We're building a six-axis arc welding robot for a rental firm, about 500 a year. Their units go from shop to shop, get set up by people who don't know them, and get run into things. The arm has to carry 8 kg at the flange, with the load's centre up to 100 mm beyond it, at any reach. I want at least 850 mm from the base's turning axis to the torch flange's axis, 150° of swing each way at the base, and a mass under 65 kg. The big joints should do 290°/s or better and the wrist joints 450°/s. It should come back to a point within 0.1 mm.

It bolts to their pedestals with four M12 on a 175 mm square. Their torch mounts need a 50 mm pilot and six M5 on a 68 mm circle. The torch cable is up to 30 mm thick, and it mustn't wind round the wrist when the torch makes a full turn either way. On their present fleet, fixtures and spatter keep destroying the arm's own motor cables, and that has to stop. The cabinet gives 200 V three-phase. Protection is IP40.

If power goes, the arm must stay where it is. If any joint runs past its end at full speed with the load on, I don't want to scrap a main part: a fitter should put it right on site with hand tools. It also has to remember its position through three months unplugged in a warehouse. Aim for $7,500 to build the arm, cabinet not included. How you make it and who you buy from is up to you.

---

## What the load asks of the joints

The worst static case is the arm stretched out level with the torch pointing outward. I choose 390 mm between shoulder and elbow, 455 mm from elbow to wrist with the roll axis 42 mm higher, and a 55 mm wrist offset. With the shoulder 70 mm ahead of the base axis, reach is 70 + 390 + 457 + 55 = 972 mm. The margin over 850 mm keeps the elbow bent at the edge of the job, away from the straight position where control is poor.

The load's centre lies 192 mm along the tool and 55 mm beside it, so 200 mm from axis 5. At the shoulder it pulls with 8 × 9.81 × 1.047 m = 82 N m. The arm's own weight adds an estimated 130 N m. It therefore matters more than the payload.

## Choices that shape the arm

| Question | Taken | Alternative | Why it loses |
|---|---|---|---|
| Upper arm | Two cheeks, reducer on one side, hollow bearing on the other | One cheek on the reducer | The shoulder motor fills the reducer's axis, so the 16.7 mm cable bundle would run outside |
| Elbow motor | In the upper arm, with a belt | On the elbow axis | It is 160 mm long and the drum has 109 mm inside; it would also add 2.2 × 9.81 × 0.2 = 4.3 N m at the shoulder |
| Torch axis | 55 mm beside axis 5, with a 35 mm bore | Crossing axis 5 | The cable would meet the shaft along axis 5 that drives the flange, and have to go round the wrist |
| Main pieces | Sand castings | Milled from solid | The upper arm alone would start as a block of about 68 kg |
| End stops | Soft metal that folds | Rubber buffers | A buffer that gives 10 mm peaks at 2 × 290 / 0.010 = 58 kN; a folding cup holds 22 kN |

Die casting would give cheaper pieces, but eight large dies spread over 500 arms a year work against the $7,500 aim.

## Six drives

| Axis | Motor | Ratio | Speed, °/s | Holding load, N m | Continuous / peak, N m |
|---|---|---|---|---|---|
| 1 base | 400 W | 118 | 326 | none | 97 / 300 |
| 2 shoulder | 750 W | 107.7 | 326 | 212 | 219 / 550 |
| 3 elbow | 600 W | 70.3 | 510 | 87 | 96 / 225 |
| 4 roll | 150 W | 75 | 518 | 17 | 21.5 / 83 |
| 5 bend | 150 W | 74.1 | 518 | 17 | 21 / 44 |
| 6 twist | 100 W | 27.6 | 1,040 | none with a centred load | 7.5 / 14 |

Available torque is the motor's times the ratio, less the no-load drag of the belt-driven reducers, at 85 per cent. For the shoulder that is 2.39 × 107.7 × 0.85 = 219 N m. On axis 5 the reducer's 21 N m is the limit. The controller caps the peaks of all axes but the fourth, to protect reducers, belts and stops. The fastest motor is that of axis 4: 518 / 6 × 75 = 6,475 rpm, of 6,500 allowed.

Axes 1 and 2 get cycloidal reducers for their shock capacity; axes 3 to 5 get strain wave units, which are light and nearly free of play. The base reducer's bearing carries the whole turret. I estimate 1,000 N m of tilt at worst in normal work, against its 1,200. On the pedestal's diagonal that is 1,000 / 0.247 = 4 kN on one M12.

At the shoulder, eight M8 hold hub to reducer by friction: 8 × 17 kN × 0.15 × 31 mm = 632 N m, above the 550 peak. The hub's ten M5 in the cheek hold 10 × 6.5 kN × 0.15 × 55.5 mm = 541 N m. That falls just short, so two 5 mm dowels share the load. Their holes are reamed through hub and arm together.

## A hollow wrist on one side arm

The motors of axes 5 and 6 lie crosswise in the forearm, with belts along a single side arm. The axis 6 belt turns a shaft through the hollow axis 5 reducer, then a bevel pair and a spur pair. Shims set the bevels, and an off-centre bearing seat in the head cap sets the spur pair, so both run without play.

The neck is a 92 mm tube with a 6 mm wall. At the elbow's 225 N m peak it sees 225,000 / 32,700 = 7 MPa, and while a stop cup folds at 22 kN, 100 mm from axis 3, at most 2,200,000 / 32,700 = 67 MPa. Heat-treated A356 yields at about 165 MPa, so casting and stiffness set the wall, not strength.

## Crash parts that fold

- **Axis 1:** a 15 mm soft stainless plate on the outside of the base. Its tongue bends at up to 19 kN and takes up an estimated 425 J in 24 mm, of the 660 J it can.
- **Axis 2:** two aluminium cups at the rear and two hollow lugs in front. The lugs fold at 17 kN each, so an estimated 355 J takes 10.4 mm.
- **Axis 3:** one cup at each end of travel: 22 kN × 16 mm = 352 J, against 290 J.

The plate unscrews and slides down. Lugs are jacked out by a screw in their own thread, and cups are pulled from their sockets.

## What each family is made of

| Pieces | Material | Process | What it asks of the shape |
|---|---|---|---|
| Base, turret, upper arm, elbow, neck, forearm and its cover, wrist | A356 | Sand cast, machined | Walls mostly 6 mm, 1° draft, 2 mm stock on machined faces |
| Covers, small lids, warning labels | 5052 | Laser cut | Flat seats |
| Motor plates, base lids | S235; 6061 in the forearm | Laser cut | Threads in the motor plates |
| Roll housing, head cap, side lid | 6061 | Milled or turned | Bores from few holdings |
| Hubs, driven pulleys | 7075 | Turned, milled | Straight-through grooves |
| Support stubs | C45 | Turned | A hollow for the cables |
| Twist spindle, pinion shaft | 16MnCr5 | Turned, hobbed, case-hardened, ground | Run-out for the hob |
| Tool flange | 42CrMo4 | Turned | The rental firm's torch mount |
| Cups and lugs | 6063 | Turned | Thin, even tubes |
| Guide tubes, stub liners | Acetal | Turned | Chamfered mouths |

Laser-cut flats need no tooling, which serves the cost aim. Motors, reducers, bearings, belts, motor pulleys, bevel gears and connectors are bought.

## Cables inside, with room to move

The harness rises through axis 1, enters the near cheek through a 90 mm lined hollow, passes the elbow the same way and runs through axis 4. Clips or bushes grip it on both sides of each of these joints, with a coil or loop between. A coupler in the cheek lets the forearm's cables be changed without pulling the rest. The torch cable runs outside the arm, then through the flange.

## Building and servicing it

The turret goes onto the base with its reducer, screwed from below. Next come the base pulley and motor, the shoulder reducer, upper arm, shoulder motor and support stub. The elbow is built on the bench, set between the cheeks and joined by its hub and stub; the elbow motor follows. The completed forearm bolts to the neck. The stop cups are pressed into the upper arm before it is mounted; the lower harness, the other stops and the covers go on last, and each axis is set to zero with a gauge.

The base belt is set under a top lid. The encoder battery sits behind an outside plate, and a 0.47 F capacitor bridges its change: at 1 mA it drops 0.8 V in six minutes.

## Check against the brief

- **8 kg, 100 mm out:** to be tested. The shoulder is the tightest joint, at an estimated 212 of 219 N m; that margin is smaller than the doubt in the arm's weight and the reducer's losses. The elbow's estimated 87 of 96 N m is thin as well. Before release both loads must be worked out again from weighed pieces. If they come out too high, the shoulder needs a stronger motor, for which its reducer leaves room up to 245 N m, and the elbow a lighter forearm or a larger drive. Heat in long level holds is to be tested too.
- **Reach 850 mm:** met, 972 mm.
- **Base swing 150°:** met, 170° each way.
- **Mass under 65 kg:** met, 56 kg.
- **Speeds:** met; slowest big joints 326°/s against 290, slowest wrist joints 518°/s against 450.
- **Return within 0.1 mm:** to be tested.
- **Pedestal and torch mount:** bolt patterns met, with four holes for M12 on a 175 mm square and six M5 on a 68 mm circle. The 50 mm pilot is free for 6 mm of depth; the rental firm must still say whether its mounts' pilots are longer.
- **Torch cable and full turn:** met; 35 mm bore, 400° each way. How long the cable stands the twisting is to be tested.
- **Motor cables protected:** met, inside the arm from the base's connectors on; flexing life to be tested.
- **200 V three-phase:** met; all six are 200 V motors, each on a three-phase amplifier in the cabinet.
- **Set up by strangers:** two lever-locked connectors with coding pins, and two dowel holes in the foot that give the arm its place again; to be tried with people new to it.
- **IP40:** to be tested.
- **Holds without power:** all six motors have brakes; holding torque to be tested. Five of them act through belts, so a torn belt would free its axis. On axes 3 to 5 the forearm or the load could then drop on someone. The controller therefore calls for new belts there every 5,000 running hours, which is two and a half years of single shifts at 2,000 hours a year; that the belts outlast this by a wide margin is to be tested. A yellow label on each side of the upper arm says that the arm must be propped before anyone reaches under it.
- **Overrun:** axes 1 to 3 have renewable stops, to be crash-tested together with the reducers' bearings: as the lugs of axis 2 fold, they tilt the base's with about 2 × 17 kN × 0.15 m = 5.1 kN m, far over its 1,200 N m. That is a miss, and before release axis 2 needs softer, longer stops at both ends, which may cost swing. While the shoulder holds, the cups of axis 3 can send on up to 22 kN × 0.1 m = 2.2 kN m; how much of it reaches the shoulder's hub and reducer, whose drive is capped at 550 N m, and the base's bearing must be worked out, and these cups softened too if it is over the limit of any. Changing a pressed-in cup with hand tools is to be tried as well. Missed on axes 4 and 5, which rely on the controller's limits. Before release each needs a renewable stop that yields, and axis 4 must give up some of the 380° that its controller allows, as a fixed stop leaves less than one turn; the energies they must take are to be worked out. Axis 6 needs no stop: it has nothing to strike and none of the arm's own cables cross it, so past its end its 14 N m can spoil only the torch cable.
- **Three months unplugged:** 1 mA for 90 days is 2.2 Ah; two AA lithium cells of about 2.4 Ah each should cover it. To be tested.
- **$7,500:** not costed. Sand casting, laser-cut flats and bought drives serve it, but quotes for all pieces and the assembly time must be added up before release.

One trade-off remains: a spare hub must be pinned anew to its arm. The shoulder has only 3 per cent to spare on paper in a level hold, and that stays open until its load is settled.

The changes called for before release are not yet in the model: it still has the stiff stops on axes 2 and 3 and the full 380° on axis 4, and lacks stops on axes 4 and 5.

design.py (build123d, millimetres) builds the pieces and their assembly, and ends with product, the parts list, where each made piece names the folder of its shop programs. Its other words: bodies: what moves as one, the first standing still; joins: how the copies of a body hold; joints: a tree, each at 0 in the pose drawn; couples: gears, screws, belts and cables; cables: drawn only; order: each copy with the way it comes from, and how far; show: about six seconds of the product at work; stands: false if it is held, hung or bolted down; mounted: what a wall, door or bench holds; yearly: how many are made in a year; spec: the ratings, loads, sizes and flows of such a product; drives: what moves each axis; tools: tool points with their payload; tolerances: datums, sizes and fits that matter, by piece. Part 1 of 5:

FILE: design.py
import functools
import math
from typing import NamedTuple

from build123d import *


# ---------------------------------------------------------------- skeleton
# The arm reaches toward -x. "near" is the -y side, "far" the +y side; in the elbow and forearm, u is the distance ahead of axis 3.
SHOULDER_OFFSET, SHOULDER_HEIGHT = 70, 338
ARM_LENGTH = 390
ROLL_OFFSET = 42  # axis 4 above axis 3
FOREARM_LENGTH = 455  # axis 3 to axis 5
WRIST_OFFSET, WRIST_LENGTH = 55, 92  # axis 5 to axis 6, and to the tool face
LEAN, RISE, WRIST_TILT = 29, 37.5, 4
ELBOW_RANGE = (-158.5, 81.5)  # from straight: folded down, and thrown back
ANCHOR = 14  # the floor bolts go this deep into the plate that the robot stands on

BASE = Pos(0, 0, ANCHOR)
SHOULDER = BASE * Pos(-SHOULDER_OFFSET, 0, SHOULDER_HEIGHT)
ARM = SHOULDER * Rot(0, LEAN, 0)
ELBOW = ARM * Pos(0, 0, ARM_LENGTH) * Rot(0, RISE - LEAN, 0)
FOREARM = ELBOW * Pos(0, 0, ROLL_OFFSET)
WRIST = FOREARM * Pos(-FOREARM_LENGTH, 0, 0) * Rot(0, WRIST_TILT, 0)
HEAD = WRIST * Pos(-WRIST_OFFSET, 0, 0)

# ---------------------------------------------------------------- shop sizes and features
WALL, DRAFT, STOCK = 6, 1, 2  # cast wall, its draft, and the stock on faces that are machined
SLOPE_OF_DRAFT = math.tan(math.radians(DRAFT))
LEAD_IN = 0.5
PITCH = {3: 0.5, 4: 0.7, 5: 0.8, 6: 1.0, 8: 1.25, 10: 1.5, 12: 1.75}
CLEAR = {3: 3.4, 4: 4.5, 5: 5.5, 6: 6.6, 8: 9, 10: 11}
HEAD_D = {3: 5.5, 4: 7, 5: 8.5, 6: 10, 8: 13, 10: 16, 12: 18}  # ISO 4762
BELT_TRAVEL = 3  # of a motor plate in its slots
SLIP, FLOAT = 0.03, 0.1  # a pilot is this much under its bore; a large one in a milled bore, this much
NIP = 0.3  # a clamped bearing ring stands this far proud of its seat, which is twice what the tolerances can take away
UP = (Align.CENTER, Align.CENTER, Align.MIN)
DOWN = (Align.CENTER, Align.CENTER, Align.MAX)


def top(z, x=0, y=0):
    return Plane((x, y, z), (1, 0, 0), (0, 0, 1))


def under(z, x=0, y=0):
    return Plane((x, y, z), (1, 0, 0), (0, 0, -1))


def near(y, x=0, z=0):
    return Plane((x, y, z), (1, 0, 0), (0, -1, 0))


def far(y, x=0, z=0):
    return Plane((x, y, z), (1, 0, 0), (0, 1, 0))


def front(u, y=0, z=0):
    return Plane((-u, y, z), (0, -1, 0), (-1, 0, 0))


def rear(u, y=0, z=0):
    return Plane((-u, y, z), (0, 1, 0), (1, 0, 0))


def polar(r, angle):
    return r * math.cos(math.radians(angle)), r * math.sin(math.radians(angle))


def ring(pcd, count, start=0):
    return [polar(pcd / 2, start + 360 * k / count) for k in range(count)]


def grid(w, h, x=0, y=0):
    return [(x + i * w / 2, y + j * h / 2) for i in (-1, 1) for j in (-1, 1)]


def mirrored(points):
    """Points (x, z) as a far face sees them."""
    return [(x, -z) for x, z in points]


def placed(frame, points):
    return [tuple((frame * Pos(*p)).position)[:2] for p in points]


def radial(r, angle, z):
    """The face that looks outward on a cylinder round the z axis."""
    return Plane((*polar(r, angle), z), (0, 0, 1), (*polar(1, angle), 0))


def aimed(x, y, z, heading):
    """A face whose normal lies in the xz plane, at an angle up from +x; its x runs along y."""
    c, s = polar(1, heading)
    return Plane((x, y, z), (0, 1, 0), (c, 0, s))


def slant(low, high):
    """The face that rises from low to high, both (x, z), and looks up and to the rear; its y runs uphill."""
    (x0, z0), (x1, z1) = low, high
    return Plane(((x0 + x1) / 2, 0, (z0 + z1) / 2), (0, 1, 0), (z1 - z0, 0, x0 - x1))


CENTRE = [(0, 0)]


class Holes(NamedTuple):
    """Round holes under a face. A tapped hole is drilled three pitches deeper than its thread; a seat is bored to H7 and has a lead-in."""
    face: Plane
    points: list
    d: float
    depth: float
    kind: str = "drilled"  # or tapped, reamed, flat, seat
    point: float = 0.36  # the depth of the drill's cone, in radii


class Pocket(NamedTuple):
    """All that is milled away inside an outline, from a height above a floor down to it."""
    floor: Plane
    outline: Sketch
    height: float


def upright(sketch):
    return Sketch([f if f.normal_at().Z > 0 else -f for f in sketch.faces()])


def rounded(w, h, r, x=0, y=0):
    with BuildSketch() as outline:
        with Locations((x, y)):
            RectangleRounded(w, h, r)
    return outline.sketch


def disc(d, x=0, y=0):
    with BuildSketch() as outline:
        with Locations((x, y)):
            Circle(d / 2)
    return outline.sketch


def shape(points, r=0):
    with BuildSketch() as outline:
        with BuildLine():
            FilletPolyline(*points, radius=r, close=True) if r else Polyline(*points, close=True)
        make_face()
    return upright(outline.sketch)


def filleted(points):
    """An outline; a third number is the radius at that corner."""
    with BuildSketch() as outline:
        add(shape([p[:2] for p in points]))
        for x, y, r in (p for p in points if len(p) > 2):
            fillet(outline.vertices().sort_by_distance((x, y))[0], r)
    return upright(outline.sketch)


def square(side):
    return shape([(-side / 2, -side / 2), (side / 2, -side / 2), (side / 2, side / 2), (-side / 2, side / 2)])


def broken(profile):
    """A turned profile (r, z) with its chamfers drawn out; a third number is the chamfer at that corner."""
    out = []
    for k, (r, z, *c) in enumerate(profile):
        if not c:
            out.append((r, z))
            continue
        for r1, z1, *_ in (profile[k - 1], profile[(k + 1) % len(profile)]):
            run = math.hypot(r1 - r, z1 - z)
            out.append((r + (r1 - r) * c[0] / run, z + (z1 - z) * c[0] / run))
    return out


def turn(profile, face=Plane.XY, mode=Mode.ADD):
    """Revolves a profile (r, z) about the normal of a face."""
    revolve(face.location * Plane.XZ.location * shape(broken(profile)), Axis(face.origin, face.z_dir), mode=mode)


def raise_from(face, outline, height, taper=0, mode=Mode.ADD):
    extrude(face.location * outline, height, dir=face.z_dir, taper=taper, mode=mode)


def both_ways(outline, near_y, far_y, mode=Mode.ADD):
    """An outline (x, z) in the parting plane y = 0, drawn with draft to either side."""
    raise_from(near(0), outline, -near_y, DRAFT, mode)
    raise_from(far(0), upright(outline.mirror(Plane.XZ)), far_y, DRAFT, mode)


def machine(*features):
    """Cuts holes and pockets into the part that is being built."""
    for f in features:
        if isinstance(f, Pocket):
            raise_from(f.floor, f.outline, f.height, mode=Mode.SUBTRACT)
            continue
        r = f.d / 2
        profile = [(0, 0), (r, 0), (r, -f.depth), (0, -f.depth)]
        if f.kind == "seat":
            profile[1:2] = [(r + LEAD_IN, 0), (r, -LEAD_IN)]
        elif f.kind == "tapped":
            core, deep = r - PITCH[f.d] / 2, f.depth + 3 * PITCH[f.d]
            profile = [(0, 0), (r, 0), (r, -f.depth), (core, -f.depth), (core, -deep), (0, -deep - f.point * core)]
        elif f.kind != "flat":
            profile = [(0, 0), (r, 0), (r, -f.depth), (0, -f.depth - f.point * r)]
        cutter = Solid.revolve((Plane.XZ.location * shape(profile)).face(), 360, Axis.Z)
        add([f.face.location * Pos(*p) * cutter for p in f.points], mode=Mode.SUBTRACT)


def finished(blank, *features):
    with BuildPart() as piece:
        add(blank)
        machine(*features)
    return piece.part


def turned(profile, *features):
    with BuildPart() as piece:
        turn(profile)
        machine(*features)
    return piece.part


class Flat(NamedTuple):
    """A laser-cut piece."""
    outline: Sketch
    thickness: float
    holes: tuple = ()  # (diameter, points)
    windows: tuple = ()
    threads: tuple = ()  # (size, points)


def flat(sizes):
    with BuildPart() as plate:
        with BuildSketch():
            add(sizes.outline)
            for d, points in (*sizes.holes, *sizes.threads):
                with Locations(*points):
                    Circle(d / 2, mode=Mode.SUBTRACT)
            for window in sizes.windows:
                add(window, mode=Mode.SUBTRACT)
        extrude(amount=sizes.thickness)
    return plate.part


def slots(size, points, angle=0):
    with BuildSketch() as outline:
        with Locations(*points):
            SlotCenterToCenter(BELT_TRAVEL, CLEAR[size], rotation=angle)
    return outline.sketch


def threads(holes, male=False):
    """The tapped holes of a bought part, for the product's list."""
    ends = lambda x, y, z: [round(c, 3) for c in holes.face.from_local_coords((x, y, z))]
    return [{"male": male, "d": holes.d, "pitch": PITCH[holes.d], "from": ends(x, y, 0), "to": ends(x, y, -holes.depth)} for x, y in holes.points]


def seats(frame, holes, grip):
    """Where the heads of the screws in these holes bear."""
    return [frame * holes.face.location * Pos(x, y, grip) for x, y in holes.points]


# ---------------------------------------------------------------- bought units: screws, pins, bearings, seals, buffers
BUTTON = {3: (5.7, 1.65), 4: (7.6, 2.2)}  # ISO 7380
HEX_KEY = {3: 2.5, 4: 3, 5: 4, 6: 5, 8: 6, 10: 8, 12: 10}


def socket(face, across, depth):
    with BuildSketch() as hexagon:
        RegularPolygon(across / 2, 6, major_radius=False)
    raise_from(face.offset(-depth), hexagon.sketch, depth, mode=Mode.SUBTRACT)


def make_screw(size, length, button=False):
    shank = [(0, -length), (size / 2, -length, PITCH[size] * 0.6), (size / 2, 0)]
    d, high = BUTTON[size] if button else (HEAD_D[size], size)
    with BuildPart() as screw:
        turn([*shank, (d / 2, 0), (d / 2, high, size / 10), (0, high)] if not button else [*shank, (0, 0)])
        if button:
            with BuildSketch(Plane.XZ):
                with BuildLine():
                    Polyline((0.2 * d, high), (0, high), (0, 0), (d / 2, 0), (d / 2, 0.15 * high))
                    RadiusArc((0.2 * d, high), (d / 2, 0.15 * high), 0.6 * d)
                make_face()
            revolve(axis=Axis.Z)
        socket(top(high), HEX_KEY[size] - 0.5 * button, high * 0.6)
    return screw.part


def make_plug_screw(size, length):
    with BuildPart() as screw:
        turn([(0, -length), (size / 2, -length, size / 10), (size / 2, 0), (0, 0)])
        socket(top(0), size / 2, length * 0.4)
    return screw.part


def make_pin(d, length):
    return turned([(0, 0), (d / 2, 0, d / 10), (d / 2, length, d / 10), (0, length)])


def make_spring_pin(d, length):
    """ISO 8752, as it sits in its hole."""
    with BuildPart() as pin:
        turn([(0.3 * d, -length), (0.4 * d, -length), (d / 2, 0.2 * d - length), (d / 2, -0.2 * d), (0.4 * d, 0), (0.3 * d, 0)])
        with Locations((0, -d / 2)):
            Box(0.12 * d, d, length, align=DOWN, mode=Mode.SUBTRACT)
    return pin.part


def make_ring(bore, d, width):
    return turned([(bore / 2, 0), (d / 2, 0), (d / 2, width), (bore / 2, width)])


def make_standoff(size, across, length):
    with BuildPart() as standoff:
        with BuildSketch():
            RegularPolygon(across / 2, 6, major_radius=False)
            Circle(size / 2, mode=Mode.SUBTRACT)
        extrude(amount=length)
    return standoff.part


class Bearing(NamedTuple):
    bore: float
    d: float
    width: float
    inner: float  # over the inner ring
    outer: float  # inside the outer ring


SUPPORT = Bearing(105, 130, 13, 114, 121)  # 61821
TWIST_BEARING = Bearing(50, 80, 13, 63.8, 64.8)  # crossed roller
PINION_BEARING = Bearing(12, 32, 10, 18.4, 18.8)  # 6201
CROSS_BEARING = Bearing(8, 16, 5, 10.6, 11)  # 688
BALLS, BALL, ROLLER = 35, 6.25, 3.5  # the rollers are drawn as one ridge, this high, on the inner ring
K5, N7, P7 = 0.005, 0.005, 0.025  # how far the radius of a journal lies over its size, and that of a small or a large seat under it
PRESS = 0.02  # how far the radius of a turned piece lies over that of the H7 hole that it is pressed into
G6 = 0.01  # how far the radius of a large sliding journal lies under its size
LINK_DOWEL, WRIST_DOWEL = (5, 14), (3, 8)  # diameter and length
DOWEL_PLAY, DOWEL_TRAVEL = 0.03, 1  # of a dowel across and along its slot
DOWEL_POSITION = 0.02  # the zone of each hole for the zero block's two dowels
LOCK_WASHERS = {4: (4.3, 8, 0.5), 6: (6.4, 11, 0.7)}  # DIN 6798 A, pressed flat; their teeth are left out


def make_race(bearing, inner):
    r0, r1 = (bearing.bore / 2, bearing.inner / 2) if inner else (bearing.outer / 2, bearing.d / 2)
    middle, track = bearing.width / 2, r1 if inner else r0
    ridge = [(track, middle - ROLLER), (track + ROLLER + 0.1 - 0.4 * (not inner), middle), (track, middle + ROLLER)] * (bearing is TWIST_BEARING)
    with BuildPart() as race:
        turn([(r0, 0, 0.3), (r1, 0, 0.3), *ridge * inner, (r1, bearing.width, 0.3), (r0, bearing.width, 0.3), *ridge[::-1] * (not inner)])
        if bearing is SUPPORT:
            with Locations((0, 0, bearing.width / 2)):
                Torus((bearing.bore + bearing.d) / 4, BALL / 2 + 0.06, mode=Mode.SUBTRACT)
    return race.part


def make_balls():
    with BuildPart() as balls:
        with Locations((0, 0, SUPPORT.width / 2 - 1)):
            add(make_ring((SUPPORT.bore + SUPPORT.d) / 2 - 2, (SUPPORT.bore + SUPPORT.d) / 2 + 2, 4.5))
        with Locations((0, 0, SUPPORT.width / 2)), PolarLocations((SUPPORT.bore + SUPPORT.d) / 4, BALLS):
            Sphere(BALL / 2)
    return balls.part


def make_seal(shaft, d, width):
    """A lip seal; its open side, toward the grease, looks up."""
    r = shaft / 2
    return turned([(r + 0.8, 0), (d / 2, 0), (d / 2, width, 0.3), (d / 2 - 0.9, width), (d / 2 - 0.9, 1),
                   (r + 1.4, 1), (r + 1.4, width - 0.5), (r + 0.5, width - 0.5), (r, width - 1.3)])


def make_o_ring(bore, cord):
    with BuildPart() as seal:
        Torus((bore + cord) / 2, cord / 2)
    return seal.part


def make_rubber_plug(hole, bore=0):
    """As it sits squeezed in its hole; its ribs are left out"""
    r = hole / 2
    return turned([(bore / 2, -8), (r, -8, 0.7), (r, 0), (r + 2, 0), (r + 2, 2, 1), (bore / 2, 2)])


def make_end_cap(d, width):
    """A rubber-coated cap for a bore; its open side looks down."""
    return turned([(0, 0), (d / 2, 0, 0.3), (d / 2, -width, 0.5), (d / 2 - 1.5, -width), (d / 2 - 1.5, -1.5), (0, -1.5)])


# The harness as it is gripped, by the first axis that it still serves: the bundle's diameter, and the circles of its power and encoder cables.
BUNDLES = {2: (18.2, 6.5, 7), 3: (16.7, 3.55, 6.25), 4: (13.7, 4.2, 4.75), 5: (11.6, 2.6, 3.7)}
CLIP_WIDTH, CLIP_TAB, CLIP_LOOP = 9, 1.2, 2  # DIN 3016, rubber-lined


def clip_eye(axis):
    """The middle of a cable clip's loop, from its screw; the cables run along y."""
    r = BUNDLES[axis][0] / 2 + CLIP_LOOP
    return Pos(r + 8, 0, r)


def make_cable_clip(axis):
    """Band and lining are one solid, as they lie squeezed round the bundle"""
    x, _, r = clip_eye(axis).position
    with BuildPart() as clip:
        raise_from(top(0), rounded(x + 5, CLIP_WIDTH, 1, (x - 5) / 2), CLIP_TAB)
        raise_from(near(CLIP_WIDTH / 2, x, r + 0.05), disc(2 * r), CLIP_WIDTH)
        machine(Holes(near(-CLIP_WIDTH / 2, x, r), CENTRE, BUNDLES[axis][0], CLIP_WIDTH, "flat"), Holes(top(CLIP_TAB), CENTRE, 4.3, CLIP_TAB, "flat"))
    return clip.part


# The stops of axes 2 and 3 are tubes of soft aluminium that fold at a steady force; one that has been crushed is pulled out and renewed.
# A cup folds at 22 kN over 16 mm, which is 352 J. With 8 kg at full speed and the drive still pushing, axis 3 brings 290 J to one, and axis 2 brings 355 J to two.
CUP_D, CUP_BORE, CUP_FOOT, CUP_LENGTH, CUP_STEM = 20, 16.25, 2.5, 26, (10, 7)
STOP_CUP = [(0, -CUP_STEM[1]), (CUP_STEM[0] / 2 + PRESS, -CUP_STEM[1], 0.7), (CUP_STEM[0] / 2 + PRESS, 0), (CUP_D / 2, 0, 0.3),
            (CUP_D / 2, CUP_LENGTH, 0.5), (CUP_BORE / 2, CUP_LENGTH), (CUP_BORE / 2, CUP_FOOT), (0, CUP_FOOT)]
# Behind the rear cups of axis 2 each cheek meets a post: a steel bush in a socket, under an M8 screw, with a urethane sleeve over both.
STOP_FOOT, STOP_SHANK, STOP_SLEEVE = (20, 4), (HEAD_D[8], 14), (18, 18)  # diameter and height
SLEEVE_BORE = 12.5  # it is stretched over them
STOP_BUSH = [(4.25, 0, 0.3), ((STOP_FOOT[0] - SLIP) / 2, 0, 0.3), ((STOP_FOOT[0] - SLIP) / 2, STOP_FOOT[1], 0.5),
             (STOP_SHANK[0] / 2, STOP_FOOT[1]), (STOP_SHANK[0] / 2, STOP_SHANK[1], 0.3), (4.25, STOP_SHANK[1], 0.3)]


def make_stop_cup():
    return turned(STOP_CUP)


def make_stop_bush():
    return turned(STOP_BUSH)


class Buffer(NamedTuple):
    """A rubber cylinder with a stud below and a steel plug with a hex socket on top."""
    d: float
    height: float
    stud: Holes


def make_buffer_rubber(buffer):
    return turned([(0, 1.5), (buffer.d / 2, 1.5), (buffer.d / 2, buffer.height, 1), (buffer.d / 4, buffer.height),
                   (buffer.d / 4, buffer.height - 6), (0, buffer.height - 6)])


def make_buffer_steel(buffer):
    with BuildPart() as steel:
        turn([(0, -buffer.stud.depth), (buffer.stud.d / 2, -buffer.stud.depth, 0.5), (buffer.stud.d / 2, 0), (buffer.d / 2, 0), (buffer.d / 2, 1.5), (0, 1.5)])
        raise_from(top(buffer.height - 6), disc(buffer.d / 2), 6)
        socket(top(buffer.height), buffer.d / 4, 4)
    return steel.part


# ---------------------------------------------------------------- servo motors with brake and absolute encoder
class Servo(NamedTuple):
    """Its face lies on z = 0, the shaft points up, and the plugs stand on its +y side."""
    watts: int
    torque: float
    rpm: int  # at most
    square: float
    length: float
    flange: float
    pilot: float
    pcd: float
    screw: int
    shaft: float
    reach: float  # of the shaft
    key: float
    grams: int

    @property
    def holes(self):
        return ring(self.pcd, 4, 45)

    @property
    def steps(self):
        """Where stator, brake and encoder end."""
        return -round(0.53 * self.length), -round(0.8 * self.length), -self.length, min(self.square - 1, 64), min(self.square - 4, 56)

    @property
    def plugs(self):
        """The middles of the power plug and the encoder plug."""
        stator, brake, end, brake_d, encoder_d = self.steps
        return (0, brake_d / 2 + PLUG[1] / 2, stator - 11), (0, encoder_d / 2 + PLUG[1] / 2, brake - 7)


PLUG = (14, 10, 10)
TRUNK_MOTOR = Servo(400, 1.27, 6500, 60, 114, 7, 50, 70, 4, 14, 30, 5, 1700)
SHOULDER_MOTOR = Servo(750, 2.39, 6000, 80, 122, 8, 70, 90, 5, 19, 35, 6, 3300)
ELBOW_MOTOR = Servo(600, 1.91, 6000, 60, 160, 7, 50, 70, 4, 14, 30, 5, 2200)
WRIST_MOTOR = Servo(150, 0.48, 6500, 40, 108, 5, 30, 46, 3, 8, 25, 3, 800)  # of axes 4 and 5
TWIST_MOTOR = Servo(100, 0.32, 6500, 40, 92, 5, 30, 46, 3, 8, 25, 3, 650)
SHAFT_THREAD = Holes(top(SHOULDER_MOTOR.reach), CENTRE, 5, 12, "flat")


def key_top(servo):
    return servo.shaft / 2 + 0.4 * servo.key


def make_stator(servo):
    end, notch = servo.steps[0], servo.pcd / math.sqrt(8) - HEAD_D[servo.screw] / 2 - 0.5
    with BuildSketch() as flange:
        Rectangle(servo.square, servo.square)
        Circle(servo.pcd / 2 + servo.screw + 1.5, mode=Mode.INTERSECT)
    with BuildSketch() as body:
        add(flange.sketch)
        with Locations(*grid(2 * notch + 30, 2 * notch + 30)):
            RectangleRounded(30, 30, servo.screw * 0.9, mode=Mode.SUBTRACT)
    with BuildPart() as stator:
        raise_from(top(-servo.flange), flange.sketch, servo.flange)
        raise_from(top(end), body.sketch, -end - servo.flange)
        turn([(0, 0), (servo.pilot / 2 - 0.01, 0), (servo.pilot / 2 - 0.01, 3, 0.5), (0, 3)])
        machine(Holes(top(3), CENTRE, servo.shaft + 0.2, servo.length, "flat"),
                Holes(top(-servo.flange - 2), CENTRE, servo.square / 2 + 1, -end - servo.flange - 6, "flat"),
                Holes(top(0), servo.holes, CLEAR[servo.screw], servo.flange, "flat"))
    return stator.part


def make_rotor(servo):
    r, end = servo.shaft / 2 - 0.005, servo.steps[0]
    with BuildPart() as rotor:
        turn([(0, 8 - servo.length), (r, 8 - servo.length), (r, end + 5), (servo.square / 4, end + 5),
              (servo.square / 4, -servo.flange - 3), (r, -servo.flange - 3), (r, servo.reach, 0.5), (0, servo.reach)])
        with BuildSketch(Plane.YZ):
            with Locations((0, servo.reach / 2 + 2.5)):
                SlotOverall(servo.reach - 7, servo.key - 0.02, rotation=90)
        extrude(amount=key_top(servo))
        if servo is SHOULDER_MOTOR:
            machine(SHAFT_THREAD)
    return rotor.part


def make_brake(servo):
    high, low, _, d, _ = servo.steps
    r = servo.shaft / 2 + 0.5
    return turned([(r, low), (d / 2, low, 1), (d / 2, high), (r, high), (r, high - 3), (d / 2 - 5, high - 3), (d / 2 - 5, high - 7), (r, high - 7)])


def make_encoder(servo):
    _, high, low, _, d = servo.steps
    return turned([(0, low), (d / 2, low, 2), (d / 2, high), (d / 2 - 2, high), (d / 2 - 2, low + 2), (0, low + 2)])


def make_plugs(servo):
    with BuildPart() as plugs:
        with Locations(*servo.plugs):
            Box(*PLUG)
        chamfer(plugs.edges().filter_by(Axis.Z).filter_by(lambda e: e.center().X > 0), 2)
    return plugs.part


# ---------------------------------------------------------------- reducers with their output bearings
class Reducer(NamedTuple):
    """Its flange seats on z = 0 and the output looks up."""
    name: str
    ratio: float
    flange: tuple  # diameter, thickness
    fixing: tuple  # bolt circle, screw
    body: float
    depth: float
    height: float  # of the output face
    output: float
    output_threads: tuple  # bolt circle, count, screw
    spline: float
    bore: float
    shaft: float
    input: tuple  # diameter, z of its face, bolt circle, screw
    grams: tuple
    rated: float  # N m at the output
    drag: float  # N m that the input needs without load
    dowel: tuple
    seal: tuple = ()  # diameter and width of the lip seal behind the pulley
    ports: tuple = ()  # the angles of grease inlet and outlet in the flange's edge

    @property
    def holes(self):
        return ring(self.fixing[0], 12, 15)

    @property
    def pin(self):
        """The dowel hole that clocks a link on the output."""
        return Holes(top(self.height), [(self.output_threads[0] / 2, 0)], self.dowel[0], self.dowel[1] / 2 + 1, "flat")

    def slot(self, face, depth):
        """The dowel's slot under a link's face. It points at the axis, so that the pilot alone centres the link."""
        with BuildSketch() as outline:
            with Locations(*self.pin.points):
                SlotCenterToCenter(DOWEL_TRAVEL, self.dowel[0] + DOWEL_PLAY)
        return Pocket(face.offset(-depth), outline.sketch, depth)

    @property
    def out(self):
        pcd, count, size = self.output_threads
        return Holes(top(self.height), ring(pcd, count, 180 / count), size, 1.5 * size + 2, "flat")

    @property
    def inlet(self):
        _, z, pcd, size = self.input
        return Holes((under if z < 0 else top)(z), ring(pcd, 6), size, 6.5, "flat")

    @property
    def seal_seat(self):
        return Holes(under(-self.depth) if self.input[1] < 0 else top(self.height), CENTRE, *self.seal, "flat")

    def ways_in(self, r, d, depth, kind="drilled", unit=Pos()):
        """Holes in line with the grease ports, from a radius inward."""
        return [Holes(Plane(unit * radial(r, angle, self.flange[1] / 2).location), CENTRE, d, depth, kind) for angle in self.ports]

    @property
    def port_threads(self):
        return self.ways_in(self.flange[0] / 2, PORT_PLUG[0], PORT_PLUG[1] + 2, "flat")


# The belt-driven units are closed by lip seals, whose drag is counted, and each has a plugged inlet and outlet for grease.
# The bearing of axis 1 meets an estimated 1000 N m of tilt at most in normal work, with axis 2 at its peak and the arm swinging at full speed;
# the stops of axis 2 bring it far more as they fold.
PORT_PLUG, PORT_WAY = (4, 4), 5.5  # a plug's thread and length; the hole that leads to it
TRUNK_GEAR = Reducer("cycloidal reducer, hollow unit with grease ports, lip-sealed input on the output side, 58 to 1, 300 N m, tilting 1200 N m, bore 36", 58,
                     (160, 12), (146, 6), 126, 32.5, 25, 112, (88, 12, 6), 100, 36, 54, (54, 32, 45, 4), (2700, 2150, 450), 300, 0.6, LINK_DOWEL, (65, 7))
SHOULDER_GEAR = Reducer("cycloidal reducer with motor face, grease ports and input gear, 107.66 to 1, 245 N m", 323 / 3, (133, 10),
                        (123, 5), 113, 36, 21, 84, (62, 8, 8), 81, 19, 30, (30, -32, 0, 0), (2200, 1600, 125), 245, 0, LINK_DOWEL)
ELBOW_GEAR = Reducer("strain wave reducer, high-torque shaft unit 32 with grease ports, lip-sealed, 50 to 1, 99 N m", 50, (133, 10), (123, 5),
                     113, 24, 21, 84, (62, 8, 8), 81, 0, 32, (32, 21.5, 24, 3), (1900, 700, 450), 99, 0.43, LINK_DOWEL, (42, 5), (270, 0))
ROLL_GEAR = Reducer("strain wave reducer, hollow unit 25 with output pilot and grease ports, lip-sealed, 50 to 1, 39 N m, bore 29", 50, (115, 9),
                    (102, 4), 90, 27.5, 21, 76, (57, 12, 4), 63, 29, 35, (42, -33.5, 35.5, 3), (1428, 420, 200), 39, 0.21, WRIST_DOWEL, (52, 4), (90, 180))
BEND_GEAR = Reducer("strain wave reducer, high-torque hollow unit 17 with output pilot and grease ports, lip-sealed, 50 to 1, 21 N m, bore 19", 50, (84, 7),
                    (74, 3), 64, 28.5, 20, 54, (40, 12, 3), 43, 19, 24, (32, -35.5, 25.5, 3), (680, 200, 120), 21, 0.09, WRIST_DOWEL, (40, 4), (270, 180))
H7 = 0.01  # how far the radius of a bought pilot lies under its size
TUBE_D, TUBE_THREADS = 34, Holes(under(-TRUNK_GEAR.depth), ring(50, 4, 45), 4, 5.7, "flat")  # the guide tube of axis 1 hangs from its reducer's back
TRUNK_PORTS = Holes(TUBE_THREADS.face, [(42, -18), (42, 18)], 6, 6, "flat")  # under the turret's lid

# The grease room of the cycloidal reducer is shut by an O-ring at the motor's face, the motor's own shaft seal, and a cap in the output.
MOTOR_FACE = Holes(under(-SHOULDER_GEAR.depth), SHOULDER_MOTOR.holes, SHOULDER_MOTOR.screw, 10, "flat")
MOTOR_RING, END_CAP = (SHOULDER_MOTOR.pilot, 2), (32, 7)
MOTOR_RING_SEAT = Holes(MOTOR_FACE.face, CENTRE, SHOULDER_MOTOR.pilot + 5.6, 1.5, "flat")
END_CAP_SEAT = Holes(top(SHOULDER_GEAR.height), CENTRE, *END_CAP, "flat")
PORT_ANGLES, PORT_R = (270, 180), SHOULDER_GEAR.fixing[0] / 2  # inlet and outlet, under the flange between its screws
GREASE_PORTS = Holes(under(0), [polar(PORT_R, angle) for angle in PORT_ANGLES], 4, 5.5, "flat")
GREASE_DUCTS = [Holes(Plane((*polar(PORT_R, angle), 3), z_dir=(*polar(1, angle), 0)), CENTRE, 3, 22, "flat") for angle in PORT_ANGLES]


def make_reducer_case(gear):
    r, (d, t), low, lip = gear.body / 2 - H7, gear.flange, -gear.depth, gear.height - 3
    way, more = 0, [*gear.port_threads, *gear.ways_in(d / 2, 2.5, (d - gear.spline) / 2 + 1)]
    if gear in (ROLL_GEAR, BEND_GEAR):
        way, more = gear.input[0] / 2 + 0.2, [*more, gear.seal_seat]
    if gear is TRUNK_GEAR:
        way, more = TUBE_D / 2, [TUBE_THREADS, TRUNK_PORTS]
    if gear is SHOULDER_GEAR:
        way, more = SHOULDER_MOTOR.pilot / 2, [MOTOR_FACE, MOTOR_RING_SEAT, GREASE_PORTS, *GREASE_DUCTS]
    race, teeth = gear.output / 2 + 0.1, gear.spline / 2 + 0.3
    return turned([(way, low), (r, low, 0.5), (r, 0), (d / 2, 0), (d / 2, t, 0.5), (r, t), (r, lip, 0.5), (race, lip),
                   (race, gear.height - 15.6), (teeth, gear.height - 15.6), (teeth, low + 6), (way, low + 6)],
                  Holes(top(t), gear.holes, CLEAR[gear.fixing[1]], t, "flat"), *more)


def make_reducer_output(gear):
    """The output flange with the flexspline, or with the two cycloid discs."""
    way, neck, low, r = gear.shaft / 2 + 0.1, gear.height - 15.5, 7 - gear.depth, gear.spline / 2
    inside, more = [(r, neck), (r, low), (r - 1, low), (r - 1, neck), (way, neck)], []
    if gear in (TRUNK_GEAR, SHOULDER_GEAR):
        end = low + 9 * (gear is TRUNK_GEAR)
        inside = [(r - 6, neck), (r - 6, -3), (r, -3), (r, (end - 1) / 2), (r - 6, (end - 1) / 2), (r - 6, (end - 5) / 2), (r, (end - 5) / 2), (r, end), (way, end)]
    if gear not in (ROLL_GEAR, BEND_GEAR):
        more = [END_CAP_SEAT if gear is SHOULDER_GEAR else gear.seal_seat]
    return turned([(way, gear.height), (gear.output / 2 - H7, gear.height, 0.5), (gear.output / 2 - H7, neck), *inside], gear.out, gear.pin, *more)


def make_reducer_input(gear):
    """The input shaft with its wave generator or eccentric, or the input gear on the motor's key."""
    (d, z, _, _), low, r, cam = gear.input, 7 - gear.depth, gear.shaft / 2, gear.spline / 2 - 1.3
    if gear is SHOULDER_GEAR:
        return turned([(gear.bore / 2, z), (r, z, 0.5), (r, 4), (CLEAR[5] / 2, 4), (CLEAR[5] / 2, -1), (gear.bore / 2, -1)],
                      Pocket(top(z), keyway(SHOULDER_MOTOR), -z - 1))
    if z < 0:
        return turned([(gear.bore / 2, z), (d / 2 - H7, z, 0.5), (d / 2 - H7, low), (cam, low), (cam, low + 8),
                       (r, low + 8), (r, gear.height - 1), (gear.bore / 2, gear.height - 1)], gear.inlet)
    inside = [(gear.bore / 2, z)] if gear.bore else [(6, z, 0.5), (6, z - 5), (0, z - 5)]
    return turned([(gear.bore / 2, low), (cam, low), (cam, low + 8), (r - H7, low + 8), (r - H7, z, 0.5), *inside], gear.inlet)


def make_reducer_seal(gear):
    """As it sits behind the pulley, whose side is its z = 0."""
    return make_seal(gear.input[0], *gear.seal)


def seal_place(gear):
    return gear.seal_seat.face.location * Rot(180, 0, 0)


def output_dowel(gear, unit):
    """Where the dowel stands in an output."""
    return seats(unit, gear.pin, -gear.pin.depth)[0]


# ---------------------------------------------------------------- toothed belts (HTD) and their pulleys
TOOTH_FORM = {3: (0.8, 0.381, 2.1, 1.28), 5: (1.168, 0.572, 3.2, 2.16)}  # by pitch: the belt's back and land from the pitch line, a groove's width and depth


class Stage(NamedTuple):
    """A belt from a motor. Its face is its middle plane at the driven axis, and looks the way that the motor's shaft points."""
    pitch: int
    width: float
    teeth: int
    driven: int
    driving: int
    face: Plane
    heading: float  # from the driven axis to the motor
    servo: Servo
    stand: float  # from the motor's face to the middle of the belt
    plugs: float  # how far the motor is turned about its shaft
    phase: float = 0  # how far the driven pulley is turned

    @property
    def radii(self):
        return self.driven * self.pitch / math.tau, self.driving * self.pitch / math.tau

    @property
    def centres(self):
        (r1, r2), c = self.radii, self.teeth * self.pitch / 2
        for _ in range(30):
            a = math.asin((r1 - r2) / c)
            c = (self.teeth * self.pitch - math.pi * (r1 + r2) - 2 * a * (r1 - r2)) / (2 * math.cos(a))
        return c

    @property
    def first_tooth(self):
        return self.radii[0] * math.radians(self.phase - self.heading - 180)

    @property
    def line(self):
        return self.face.location * Rot(0, 0, self.heading)

    @property
    def motor_face(self):
        return Plane(self.face.location * Pos(*polar(self.centres, self.heading), -self.stand))

    @property
    def motor(self):
        return self.motor_face.location * Rot(0, 0, self.plugs)

    @property
    def rotor(self):
        return self.motor_face.location * Rot(0, 0, self.heading + math.degrees((self.first_tooth - self.teeth * self.pitch / 2) / self.radii[1]))

    @property
    def wheel(self):
        return self.face.location * Rot(0, 0, self.phase)

    @property
    def tip(self):
        return self.radii[0] - TOOTH_FORM[self.pitch][1]


def belt_point(stage, s, h):
    """The point s along the belt, anticlockwise from the far side of the driven pulley, and h outside the pitch line."""
    (r1, r2), c, length = stage.radii, stage.centres, stage.teeth * stage.pitch
    a, s = math.asin((r1 - r2) / c), s % length
    side, s = (1, s) if s <= length / 2 else (-1, length - s)
    run = min(max(s - r1 * (math.pi / 2 + a), 0), c * math.cos(a))
    if s - run <= r1 * (math.pi / 2 + a) + 1e-9:
        t = math.pi + (s - run) / r1
        return (r1 + h) * math.cos(t) + run * math.cos(a), side * ((r1 + h) * math.sin(t) + run * math.sin(a))
    t = (s - length / 2) / r2
    return c + (r2 + h) * math.cos(t), side * (r2 + h) * math.sin(t)


def make_belt(stage):
    (back, land, wide, deep), (r1, r2), c = TOOTH_FORM[stage.pitch], stage.radii, stage.centres
    tooth = [(-0.49 * wide, 0.06 - land), (-0.3 * wide, -land - 0.8 * deep), (0.3 * wide, -land - 0.8 * deep), (0.49 * wide, 0.06 - land)]
    a = math.degrees(math.acos((r1 - r2) / c))
    (x1, y1), (x2, y2) = polar(r1 + back, a), polar(r2 + back, a)
    with BuildPart() as belt:
        with BuildSketch():
            with BuildLine():
                ThreePointArc((x1, y1), (-r1 - back, 0), (x1, -y1))
                Line((x1, -y1), (c + x2, -y2))
                ThreePointArc((c + x2, -y2), (c + r2 + back, 0), (c + x2, y2))
                Line((c + x2, y2), (x1, y1))
            make_face()
            Polygon(*[belt_point(stage, stage.first_tooth + k * stage.pitch + u, h) for k in range(stage.teeth) for u, h in tooth],
                    align=None, mode=Mode.SUBTRACT)
        extrude(amount=stage.width / 2, both=True)
    return belt.part


def grooves(pitch, count, z, width):
    """Cuts the grooves of a pulley, the first on +x."""
    _, land, wide, deep = TOOTH_FORM[pitch]
    with BuildSketch() as outline:
        with PolarLocations(count * pitch / math.tau - land - deep + wide, count):
            SlotOverall(2 * wide, wide)
    raise_from(top(z), outline.sketch, width, mode=Mode.SUBTRACT)


def keyway(servo):
    return shape([(0, -servo.key / 2), (key_top(servo) + 0.1, -servo.key / 2), (key_top(servo) + 0.1, servo.key / 2), (0, servo.key / 2)])


def pulley_hub(stage):
    """The hub of a motor's pulley: its radius, its length, and the side of the teeth that it is on."""
    length = 8 if stage.pitch == 5 else 6
    return stage.servo.shaft / 2 + length, length, -1 if stage.stand - stage.width / 2 - 2 - length > 3 else 1


def set_screws(stage):
    """One bears on the key, the other on the shaft."""
    r, length, side = pulley_hub(stage)
    z = stage.stand + side * (stage.width / 2 + 2 + length / 2)
    return [Holes(Plane((r * x, r * y, z), z_dir=(x, y, 0)), CENTRE, stage.pitch, r - seat, "flat")
            for x, y, seat in ((1, 0, key_top(stage.servo)), (0, 1, stage.servo.shaft / 2))]


def make_motor_pulley(stage):
    bore, tip, half, (hub, length, side) = stage.servo.shaft / 2, stage.radii[1] - TOOTH_FORM[stage.pitch][1], stage.width / 2 + 1, pulley_hub(stage)
    rim = tip + stage.pitch * 0.7
    profile = [(bore, -half - 1), (rim, -half - 1), (rim, -half), (tip, -half), (tip, half), (rim, half),
               (rim, half + 1), (hub, half + 1), (hub, half + 1 + length), (bore, half + 1 + length)]
    with BuildPart() as pulley:
        turn([(r, stage.stand + side * z) for r, z in profile])
        grooves(stage.pitch, stage.driving, stage.stand - half, 2 * half)
        machine(Pocket(top(0), keyway(stage.servo), 60), *[h._replace(depth=hub) for h in set_screws(stage)])
    return pulley.part


def make_set_screws(stage):
    with BuildPart() as screws:
        for hole in set_screws(stage):
            raise_from(hole.face.offset(-hole.depth), disc(hole.d), hole.depth)
            socket(hole.face, hole.d / 2, 2)
    return screws.part


def toothed(stage, profile, teeth, *features):
    """A made pulley; z = 0 is the middle of its belt, and its teeth run between two heights."""
    with BuildPart() as pulley:
        turn(profile)
        grooves(stage.pitch, stage.driven, teeth[0], teeth[1] - teeth[0])
        machine(*features)
    return pulley.part


def motor_plate(servo, outline, thickness, size, points, heading):
    return Flat(outline, thickness, ((servo.pilot + 0.2, CENTRE),), (slots(size, points, heading),), ((servo.screw, servo.holes),))


# ---------------------------------------------------------------- base: its outside
BASE_R, DECK = 103, 168
FOOT, FOOT_T, FOOT_LOBE, FOOT_BOLTS, FOOT_HOLE = 204, 13.5, 36, 175, 14  # four M12 floor bolts on a square
WAIST = 72
BOX_FRONT, BOX_REAR, BOX_HALF = 106, 231, 109
SLOPE = slant((BOX_REAR - 1, 62), (181, DECK))
BOSS_R, BOSS_TOP = 76, 186.5  # the boss that carries axis 1
PAD_Y, BATTERY_PLATE_SIZE, BATTERY_Z = -105, (102, 74), 40
FLAT_Y, ZERO_Z, RATING_Z = -98, 153, 97  # the flats of the zero block and the rating plate
TOP_LID_X, TOP_LID_SIZE, TOP_LID_Z = 145, (60, 160), DECK + 1


def base_plan(inset):
    with BuildSketch() as plan:
        Circle(BASE_R - inset)
        with Locations((BOX_FRONT / 2 + 10, 0)):
            Rectangle(BOX_FRONT + 20, 2 * (WAIST - inset))
        with Locations(((BOX_FRONT + BOX_REAR) / 2, 0)):
            Rectangle(BOX_REAR - BOX_FRONT - 2 * inset, 2 * (BOX_HALF - inset))
        fillet(plan.vertices().filter_by(lambda v: abs(v.Y) > WAIST + 1), 13 - inset)
        fillet(plan.vertices().filter_by(lambda v: abs(abs(v.Y) - WAIST + inset) < 0.01 and v.X > 1), 4 + inset)
    return plan.sketch


@functools.cache
def base_outer():
    with BuildSketch() as foot:
        RectangleRounded(FOOT, FOOT, 25)
        with Locations(*grid(FOOT_BOLTS, FOOT_BOLTS)):
            Circle(FOOT_LOBE / 2)
        with Locations((BOX_FRONT, 0)):
            Rectangle(40, FOOT)
    with BuildPart() as body:
        raise_from(top(-STOCK), base_plan(0), DECK + STOCK, DRAFT)
        fillet(body.faces().sort_by(Axis.Z)[-1].edges(), 4)
        raise_from(top(DECK - 1), rounded(TOP_LID_SIZE[0] + 4, TOP_LID_SIZE[1] + 4, 8, TOP_LID_X), TOP_LID_Z + STOCK - DECK + 1, 5 * DRAFT)
        raise_from(SLOPE.offset(STOCK), rounded(300, 300, 1), 100, mode=Mode.SUBTRACT)
        raise_from(top(-STOCK), foot.sketch, FOOT_T + 2 * STOCK, 2 * DRAFT)
        fillet(body.edges(Select.NEW).filter_by(lambda e: abs(e.center().Z - FOOT_T - STOCK) < 0.01), 4)
        raise_from(top(-STOCK), rounded(BATTERY_PLATE_SIZE[0] + 5, 44, 4, y=PAD_Y - STOCK - 1 + 22), 2 * BATTERY_Z, DRAFT)
        fillet(body.edges(Select.NEW).filter_by(lambda e: e.center().Z > FOOT_T + STOCK + 5), 3)
        raise_from(top(CHANNEL_LOW + STOCK), rounded(STOP_WIDTH - 8, 40, 4, 0, STOP_FLOOR_Y + 24.5), DECK - CHANNEL_LOW, -DRAFT, Mode.SUBTRACT)
        turn([(0, DECK - 1), (BOSS_R + 4, DECK - 1), (BOSS_R + 0.5, DECK + 3), (BOSS_R, BOSS_TOP + STOCK), (0, BOSS_TOP + STOCK)])
    return body.part


# ---------------------------------------------------------------- base: its inside and the drive of axis 1
LEDGE, FLOOR_RECESS = 12, 4.5
# The reducer stands on its output and its case turns with the turret, so that both rings of screws are driven straight from below.
TRUNK_FACE, TRUNK_WEB, TRUNK_WAY = BOSS_TOP - 2.5, 12, 62
TRUNK_SEAT = TRUNK_FACE + TRUNK_GEAR.height
TRUNK_UNIT = BASE * under(TRUNK_SEAT).location
# The stop of axis 1 is a soft stainless plate, keyed and screwed into a channel on the base's far side, where it can be seen. Its tongue meets a rib
# in the turret's skirt, and bears the drive's peak, 3.4 kN, without a set. At full speed and reach, with the drive still pushing, it bends at 19 kN
# and takes up 425 J in 24 mm, of the 660 J that it can. Unscrewed, it slides down its channel and comes out under the skirt.
TRUNK_STOP_ANGLE, STOP_FLOOR_Y, STOP_WIDTH, STOP_TONGUE = 170.6, 82, 60, 12
STOP_LOW, STOP_ROOT, STOP_NECK, STOP_TIP, CHANNEL_LOW = 68, 128, 172, 198, 31
TRUNK_STOP_POINTS = [(0, STOP_LOW + 18), (0, STOP_ROOT - 18)]
STOP_SIDE = [(STOP_WIDTH / 2, STOP_LOW, 4), (STOP_WIDTH / 2, STOP_ROOT - 4, 4), (STOP_TONGUE + 1, STOP_ROOT - 4, 6), (STOP_TONGUE / 2, STOP_NECK, 20), (STOP_TONGUE / 2, STOP_TIP, 2)]
TRUNK_STOP = Flat(filleted([*STOP_SIDE, *[(-x, z, r) for x, z, r in STOP_SIDE[::-1]]]), 15, ((CLEAR[10], TRUNK_STOP_POINTS),))
TRUNK_BELT = Stage(5, 15, 76, 44, 22, top(143.5), 0, TRUNK_MOTOR, 21, 90)
TRUNK_CLAMPS = grid(17, 84, 137.5)  # the motor's plate hangs under two bridges, on screws that are reached under the top lid
BRIDGE, BRIDGE_X, BRIDGE_TOP = (60, 18), 143, DECK - 9
BRIDGES = [(BRIDGE_X, y) for _, y in TRUNK_CLAMPS[:2]]
CLAMP_WASHER = (5.3, 15, 2)  # DIN 7349
TRUNK_PLATE = Flat(rounded(86, 102, 8, 7), 5, ((TRUNK_MOTOR.pilot + 0.2, CENTRE),),
                   threads=((TRUNK_MOTOR.screw, TRUNK_MOTOR.holes), (5, [(x - TRUNK_BELT.centres, y) for x, y in TRUNK_CLAMPS])))
BRIDGE_LOW = TRUNK_BELT.motor_face.origin.Z + TRUNK_PLATE.thickness
EARTH_FACE, EARTH_BOSS = near(-BOX_HALF + 2.5, 212, 52), 12


def floor_opening(grow=0):
    with BuildSketch() as outline:
        Circle(80 + grow)
        with Locations((102, 0)):
            RectangleRounded(204 + 2 * grow, 2 * (56 + grow), 12 + grow)
        fillet(outline.vertices().filter_by(lambda v: 0 < v.X < 80 and abs(v.Y) > 1), 20)
    return outline.sketch


@functools.cache
def base_room():
    """The core, with a print below and one above."""
    with BuildPart() as room:
        raise_from(top(LEDGE), base_plan(WALL), DECK - WALL - 1 - LEDGE, DRAFT)
        fillet(room.faces().filter_by(Axis.Z).edges(), 3)
        raise_from(SLOPE.offset(-WALL - 2), rounded(300, 300, 1), 100, mode=Mode.SUBTRACT)
        raise_from(near(FLAT_Y + 7), rounded(200, 400, 1), 30, mode=Mode.SUBTRACT)
        raise_from(top(-30), floor_opening(), LEDGE + 31)
        web, way = TRUNK_FACE - TRUNK_WEB - STOCK, TRUNK_WAY / 2 - STOCK
        turn([(0, 150), (BOSS_R - 12, 150), (BOSS_R - 12, web, 5), (way, web), (way, BOSS_TOP + 30), (0, BOSS_TOP + 30)])
        for x, y in BRIDGES:
            raise_from(top(BRIDGE_LOW - STOCK), rounded(*BRIDGE, 6, x, y), DECK - BRIDGE_LOW, -DRAFT, Mode.SUBTRACT)
        raise_from(top(CHANNEL_LOW - WALL), rounded(STOP_WIDTH + 24, 40, 10, 0, STOP_FLOOR_Y - WALL + 20), DECK, mode=Mode.SUBTRACT)
        for x, z in TRUNK_STOP_POINTS:
            raise_from(far(STOP_FLOOR_Y - 17, x, z), disc(20), 12, -5 * DRAFT, Mode.SUBTRACT)
        raise_from(EARTH_FACE.offset(-EARTH_BOSS), disc(16), EARTH_BOSS, -5 * DRAFT, Mode.SUBTRACT)
    return room.part

FLOOR_POINTS = [*[polar(85.5, a) for a in (75, 145, 215, 285)], (135, -61.5), (135, 61.5), (209.5, -35), (209.5, 35)]
BOARD_X, BOARD_SIZE, BOARD_POINTS, BOARD_STAND = 172, (76, 64, 1.6), grid(68, 56), 10  # it lies across the rear box, under the top lid and the panel
BOARD_FEET, CLIP_POST, CLIP_STAND = [(BOARD_X - y, x) for x, y in BOARD_POINTS], (56, -25), 15
FLOOR_PLATE = Flat(floor_opening(10), 2, ((CLEAR[4], [*FLOOR_POINTS, CLIP_POST]), (CLEAR[3], BOARD_FEET)))
BASE_SOLE = Pocket(under(0), rounded(600, 400, 1), 5)
BASE_RECESS = Pocket(under(FLOOR_RECESS), floor_opening(11), FLOOR_RECESS)
FLOOR_THREADS = Holes(under(FLOOR_RECESS), FLOOR_POINTS, 4, LEDGE - FLOOR_RECESS + 1.5, "tapped")
FOOT_DOWELS = Holes(under(0), [(-88, 58), (58, -88)], 8, 9, "reamed")  # for two pins in the plate, which give the robot its place again
BRIDGE_SEATS = [Pocket(under(BRIDGE_LOW), rounded(BRIDGE[0] + 20, BRIDGE[1] + 4, 10.5, x, y), STOCK + 1) for x, y in BRIDGES]
BRIDGE_HOLES = Holes(top(BRIDGE_TOP), TRUNK_CLAMPS, 5 + BELT_TRAVEL, BRIDGE_TOP - BRIDGE_LOW + 1)  # wide, for the belt's travel
BASE_BOSS = Pocket(top(BOSS_TOP), rounded(200, 200, 1), 5)
TRUNK_PILOT = Holes(top(BOSS_TOP), CENTRE, TRUNK_GEAR.output, BOSS_TOP - TRUNK_FACE, "seat")
TRUNK_BORE = Holes(top(TRUNK_FACE), CENTRE, TRUNK_WAY, TRUNK_WEB + STOCK + 1, "flat")
TRUNK_HOLES = Holes(top(TRUNK_FACE), TRUNK_GEAR.out.points, CLEAR[6], TRUNK_WEB + STOCK + 1)
TRUNK_SLOT = TRUNK_GEAR.slot(top(TRUNK_FACE), 8)
TRUNK_BACK_FACE = Pocket(under(TRUNK_FACE - TRUNK_WEB), disc(102), 4)
FOOT_SPOTS = Holes(top(FOOT_T + STOCK), grid(FOOT_BOLTS, FOOT_BOLTS), 25, STOCK, "flat")
FOOT_HOLES = Holes(top(FOOT_T), FOOT_SPOTS.points, FOOT_HOLE, FOOT_T + 1)
STOP_CHANNEL = Pocket(far(STOP_FLOOR_Y), rounded(STOP_WIDTH + 0.5, DECK + 20 - CHANNEL_LOW, 8.5, 0, -(DECK + 20 + CHANNEL_LOW) / 2), BASE_R - STOP_FLOOR_Y)
TRUNK_STOP_THREADS = Holes(STOP_CHANNEL.floor, mirrored(TRUNK_STOP_POINTS), 10, 20, "tapped")

# ---------------------------------------------------------------- base: lids, plates and fittings
TOP_LID = Flat(rounded(*TOP_LID_SIZE, 6), 2, ((CLEAR[4], grid(46, 146)),))
TOP_LID_SEAT = Pocket(top(TOP_LID_Z, TOP_LID_X), rounded(TOP_LID_SIZE[0] + 12, TOP_LID_SIZE[1] + 12, 10), 5)
TOP_WINDOW = Pocket(top(BRIDGE_TOP, TOP_LID_X), rounded(46, 128, 9, -1), TOP_LID_Z - BRIDGE_TOP)  # to set the belt
TOP_LID_THREADS = Holes(top(TOP_LID_Z, TOP_LID_X), TOP_LID.holes[0][1], 4, 9.5, "tapped")
BASE_SLOPE = Pocket(SLOPE, rounded(300, 150, 1), 5)
PANEL_WINDOW = Pocket(SLOPE.offset(-WALL - 4), rounded(172, 90, 9), WALL + 4)
CONNECTOR_AT, CONNECTOR_HOLES, EARTH_AT = [(-35, 0), (35, 0)], grid(32, 83), [(-72, -25), (0, -25)]  # heavy-duty connectors of size 10B
PANEL = Flat(rounded(204, 112, 6), 4, ((CLEAR[4], [*grid(188, 88), (-94, 0), (94, 0)]),), tuple(rounded(35, 73, 3, x) for x, _ in CONNECTOR_AT),
             ((4, [*[(x + u, v) for x, _ in CONNECTOR_AT for u, v in CONNECTOR_HOLES], *EARTH_AT]),))
PANEL_THREADS = Holes(SLOPE, PANEL.holes[0][1], 4, 9.5, "tapped")
BATTERY_FACE = near(PAD_Y, 0, BATTERY_Z)
BATTERY_THREADS = Holes(top(0), grid(30, 26), 4, 5, "flat")
BATTERY_PLATE = Flat(rounded(*BATTERY_PLATE_SIZE, 3), 2, ((CLEAR[4], grid(84, 58)), (CLEAR[4], BATTERY_THREADS.points)))
BATTERY_SEAT = Pocket(BATTERY_FACE, rounded(124, 104, 10), 5)
BATTERY_WINDOW = Pocket(BATTERY_FACE.offset(-15), rounded(68, 44, 7), 15)
BATTERY_PLATE_THREADS = Holes(BATTERY_FACE, BATTERY_PLATE.holes[0][1], 4, 8, "tapped")
ZERO_BLOCK = (40, 32, 11)
ZERO_FACE = near(FLAT_Y, 0, ZERO_Z)
ZERO_SEAT = Pocket(ZERO_FACE, rounded(64, 42, 7, y=4), 5)
ZERO_THREADS = Holes(ZERO_FACE, [(-13, 6), (13, 6)], 5, 8.5, "tapped")
ZERO_DOWELS = Holes(ZERO_FACE, [(-10, -9), (10, -9)], 5, 8, "reamed")
ZERO_COUNTERBORES = Holes(top(ZERO_BLOCK[2]), ZERO_THREADS.points, 9.5, 5, "flat")
ZERO_HOLES = Holes(top(ZERO_BLOCK[2] - 5), ZERO_THREADS.points, CLEAR[5], 7)
ZERO_MARK = Holes(top(ZERO_BLOCK[2]), [(0, 6)], 3, 6, "reamed")  # takes the pin of the zero gauge
ZERO_DOWEL_HOLES = Holes(top(ZERO_BLOCK[2]), ZERO_DOWELS.points, 5, 13, "reamed")
RATING_FACE = near(FLAT_Y + 1.5, 0, RATING_Z)
RATING_PLATE = Flat(rounded(56, 13, 2), 1, ((CLEAR[3], [(-24, 0), (24, 0)]),))
RATING_SEAT = Pocket(RATING_FACE, rounded(76, 15, 7), 7)
RATING_THREADS = Holes(RATING_FACE, RATING_PLATE.holes[0][1], 3, 7, "tapped")
EARTH_SEAT = Pocket(EARTH_FACE, rounded(17, 54, 7, 0, -17), 3)
EARTH_THREAD = Holes(EARTH_FACE, CENTRE, 6, EARTH_BOSS + 2, "tapped")
BOND_THREAD = Holes(top(BRIDGE_TOP, 160, BRIDGES[0][1]), CENTRE, 4, 10, "tapped")  # for the panel's bonding lead
HANGER_THREAD = Holes(near(-BOX_HALF + 2, 153, 134), CENTRE, 6, 9, "tapped")  # for a hose hanger; a plug shuts it


@functools.cache
def base_blank():
    return base_outer() - base_room()


def make_base():
    return finished(base_blank(), BASE_SOLE, BASE_RECESS, FLOOR_THREADS, FOOT_DOWELS, *BRIDGE_SEATS,
                    BASE_BOSS, TRUNK_PILOT, TRUNK_BORE, TRUNK_HOLES, TRUNK_SLOT, TRUNK_BACK_FACE, FOOT_SPOTS, FOOT_HOLES,
                    STOP_CHANNEL, TRUNK_STOP_THREADS, TOP_LID_SEAT, TOP_WINDOW, TOP_LID_THREADS, BRIDGE_HOLES, BOND_THREAD,
                    BASE_SLOPE, PANEL_WINDOW, PANEL_THREADS, BATTERY_SEAT, BATTERY_WINDOW, BATTERY_PLATE_THREADS,
                    ZERO_SEAT, ZERO_THREADS, ZERO_DOWELS, RATING_SEAT, RATING_THREADS, EARTH_SEAT, EARTH_THREAD, HANGER_THREAD)


def make_trunk_stop():
    return flat(TRUNK_STOP)


def make_floor_plate():
    return flat(FLOOR_PLATE)


def make_top_lid():
    return flat(TOP_LID)


def make_connector_panel():
    return flat(PANEL)


def make_battery_plate():
    return flat(BATTERY_PLATE)


def make_rating_plate():
    return flat(RATING_PLATE)


def make_trunk_motor_plate():
    return flat(TRUNK_PLATE)


def make_junction_board():
    return flat(Flat(rounded(*BOARD_SIZE[:2], 3), BOARD_SIZE[2], ((3.2, BOARD_POINTS),)))


def make_zero_block():
    with BuildPart() as block:
        raise_from(top(0), rounded(*ZERO_BLOCK[:2], 3), ZERO_BLOCK[2])
        machine(ZERO_COUNTERBORES, ZERO_HOLES, ZERO_MARK, ZERO_DOWEL_HOLES)
    return block.part


TRUNK_INLET = TRUNK_SEAT - TRUNK_GEAR.input[1] - TRUNK_BELT.face.origin.Z  # the pulley's hub reaches up to the reducer's input
TRUNK_PULLEY = [(18, TRUNK_INLET - 5, 0.5), (27, TRUNK_INLET - 5), (27, -8.5, 0.5), (TRUNK_BELT.tip, -8.5), (TRUNK_BELT.tip, 8.5), (30, 8.5),
                (30, TRUNK_INLET + 3, 0.5), (27, TRUNK_INLET + 3, 0.5), (27, TRUNK_INLET), (18, TRUNK_INLET, 0.5)]
TRUNK_PULLEY_HOLES = Holes(top(TRUNK_INLET), TRUNK_GEAR.inlet.points, CLEAR[4], 6)
TUBE_BORE, TUBE_COLLAR, TUBE_LENGTH = 30, 5, 113  # z = 0 is the reducer's back
TRUNK_TUBE = [(TUBE_BORE / 2, -TUBE_LENGTH, 1), (TUBE_D / 2 - SLIP, -TUBE_LENGTH, 0.5), (TUBE_D / 2 - SLIP, 0), (31, 0, 0.3),
              (31, TUBE_COLLAR, 0.5), (TUBE_BORE / 2, TUBE_COLLAR, 0.7)]
TUBE_HOLES = Holes(top(TUBE_COLLAR), TUBE_THREADS.points, CLEAR[4], TUBE_COLLAR + 0.5)


def make_trunk_pulley():
    return toothed(TRUNK_BELT, TRUNK_PULLEY, (-8.5, 8.5), TRUNK_PULLEY_HOLES)


def make_trunk_guide_tube():
    return turned(TRUNK_TUBE, TUBE_HOLES)


# The bought connectors, battery and earth lugs. A connector's flange lies on z = 0 and is long in y.
LEVER_PIVOT, LEVER_END = (22, 17), (62, 8)
LUG_T = 1.5


def make_connector_housing():
    with BuildPart() as housing:
        raise_from(top(0), rounded(43, 93, 4), 4)
        raise_from(top(4), rounded(43, 73, 5), 25)
        machine(Pocket(top(0), rounded(34, 66, 3), 29), Holes(top(4), CONNECTOR_HOLES, CLEAR[4], 4, "flat"))
    return housing.part


def make_connector_insert():
    with BuildPart() as insert:
        raise_from(top(-10), rounded(34, 66, 3), 30)
        machine(Pocket(top(10), rounded(28, 52, 2), 10))
        with Locations(top(10)), GridLocations(4.4, 7, 6, 7):
            Cylinder(1, 8, align=UP)
    return insert.part


def make_connector_levers():
    (y0, z0), (y1, z1) = LEVER_PIVOT, LEVER_END
    with BuildPart() as levers:
        for x in (-23, 21.5):
            with BuildSketch(Plane.YZ.offset(x)):
                for side in (-1, 1):
                    SlotCenterPoint((side * (y0 + y1) / 2, (z0 + z1) / 2), (side * y1, z1), 11)
            extrude(amount=1.5)
    return levers.part


def make_connector_grips():
    with BuildPart() as grips:
        with BuildSketch(Plane.YZ):
            with Locations(LEVER_END, (-LEVER_END[0], LEVER_END[1])):
                Circle(6.5)
        extrude(amount=21.5, both=True)
    return grips.part


def make_battery_case():
    with BuildPart() as case:
        raise_from(top(-22), rounded(60, 38, 4), 22)
        machine(Pocket(top(-22), rounded(51, 30, 1), 15), BATTERY_THREADS)
    return case.part


def make_battery_plug():
    with BuildPart() as plug:
        raise_from(under(-22, -27.7), rounded(4.6, 9, 1), 6)
    return plug.part


def make_battery_cells():
    with BuildPart() as cells:
        with BuildSketch(Plane.YZ):
            with Locations((-7.5, -14.25), (7.5, -14.25)):
                Circle(7.25)
        extrude(amount=25.25, both=True)
    return cells.part


def make_earth_lug(size, length):
    """A ring lug whose barrel points along -y."""
    with BuildPart() as lug:
        with BuildSketch():
            with Locations((0, -size)):
                SlotCenterToCenter(2 * size, 2 * size + 1, rotation=90)
            Circle(CLEAR[size] / 2, mode=Mode.SUBTRACT)
        extrude(amount=LUG_T)
        raise_from(near(-2 * size, 0, size * 0.7), disc(1.4 * size), length - 2 * size)
    return lug.part
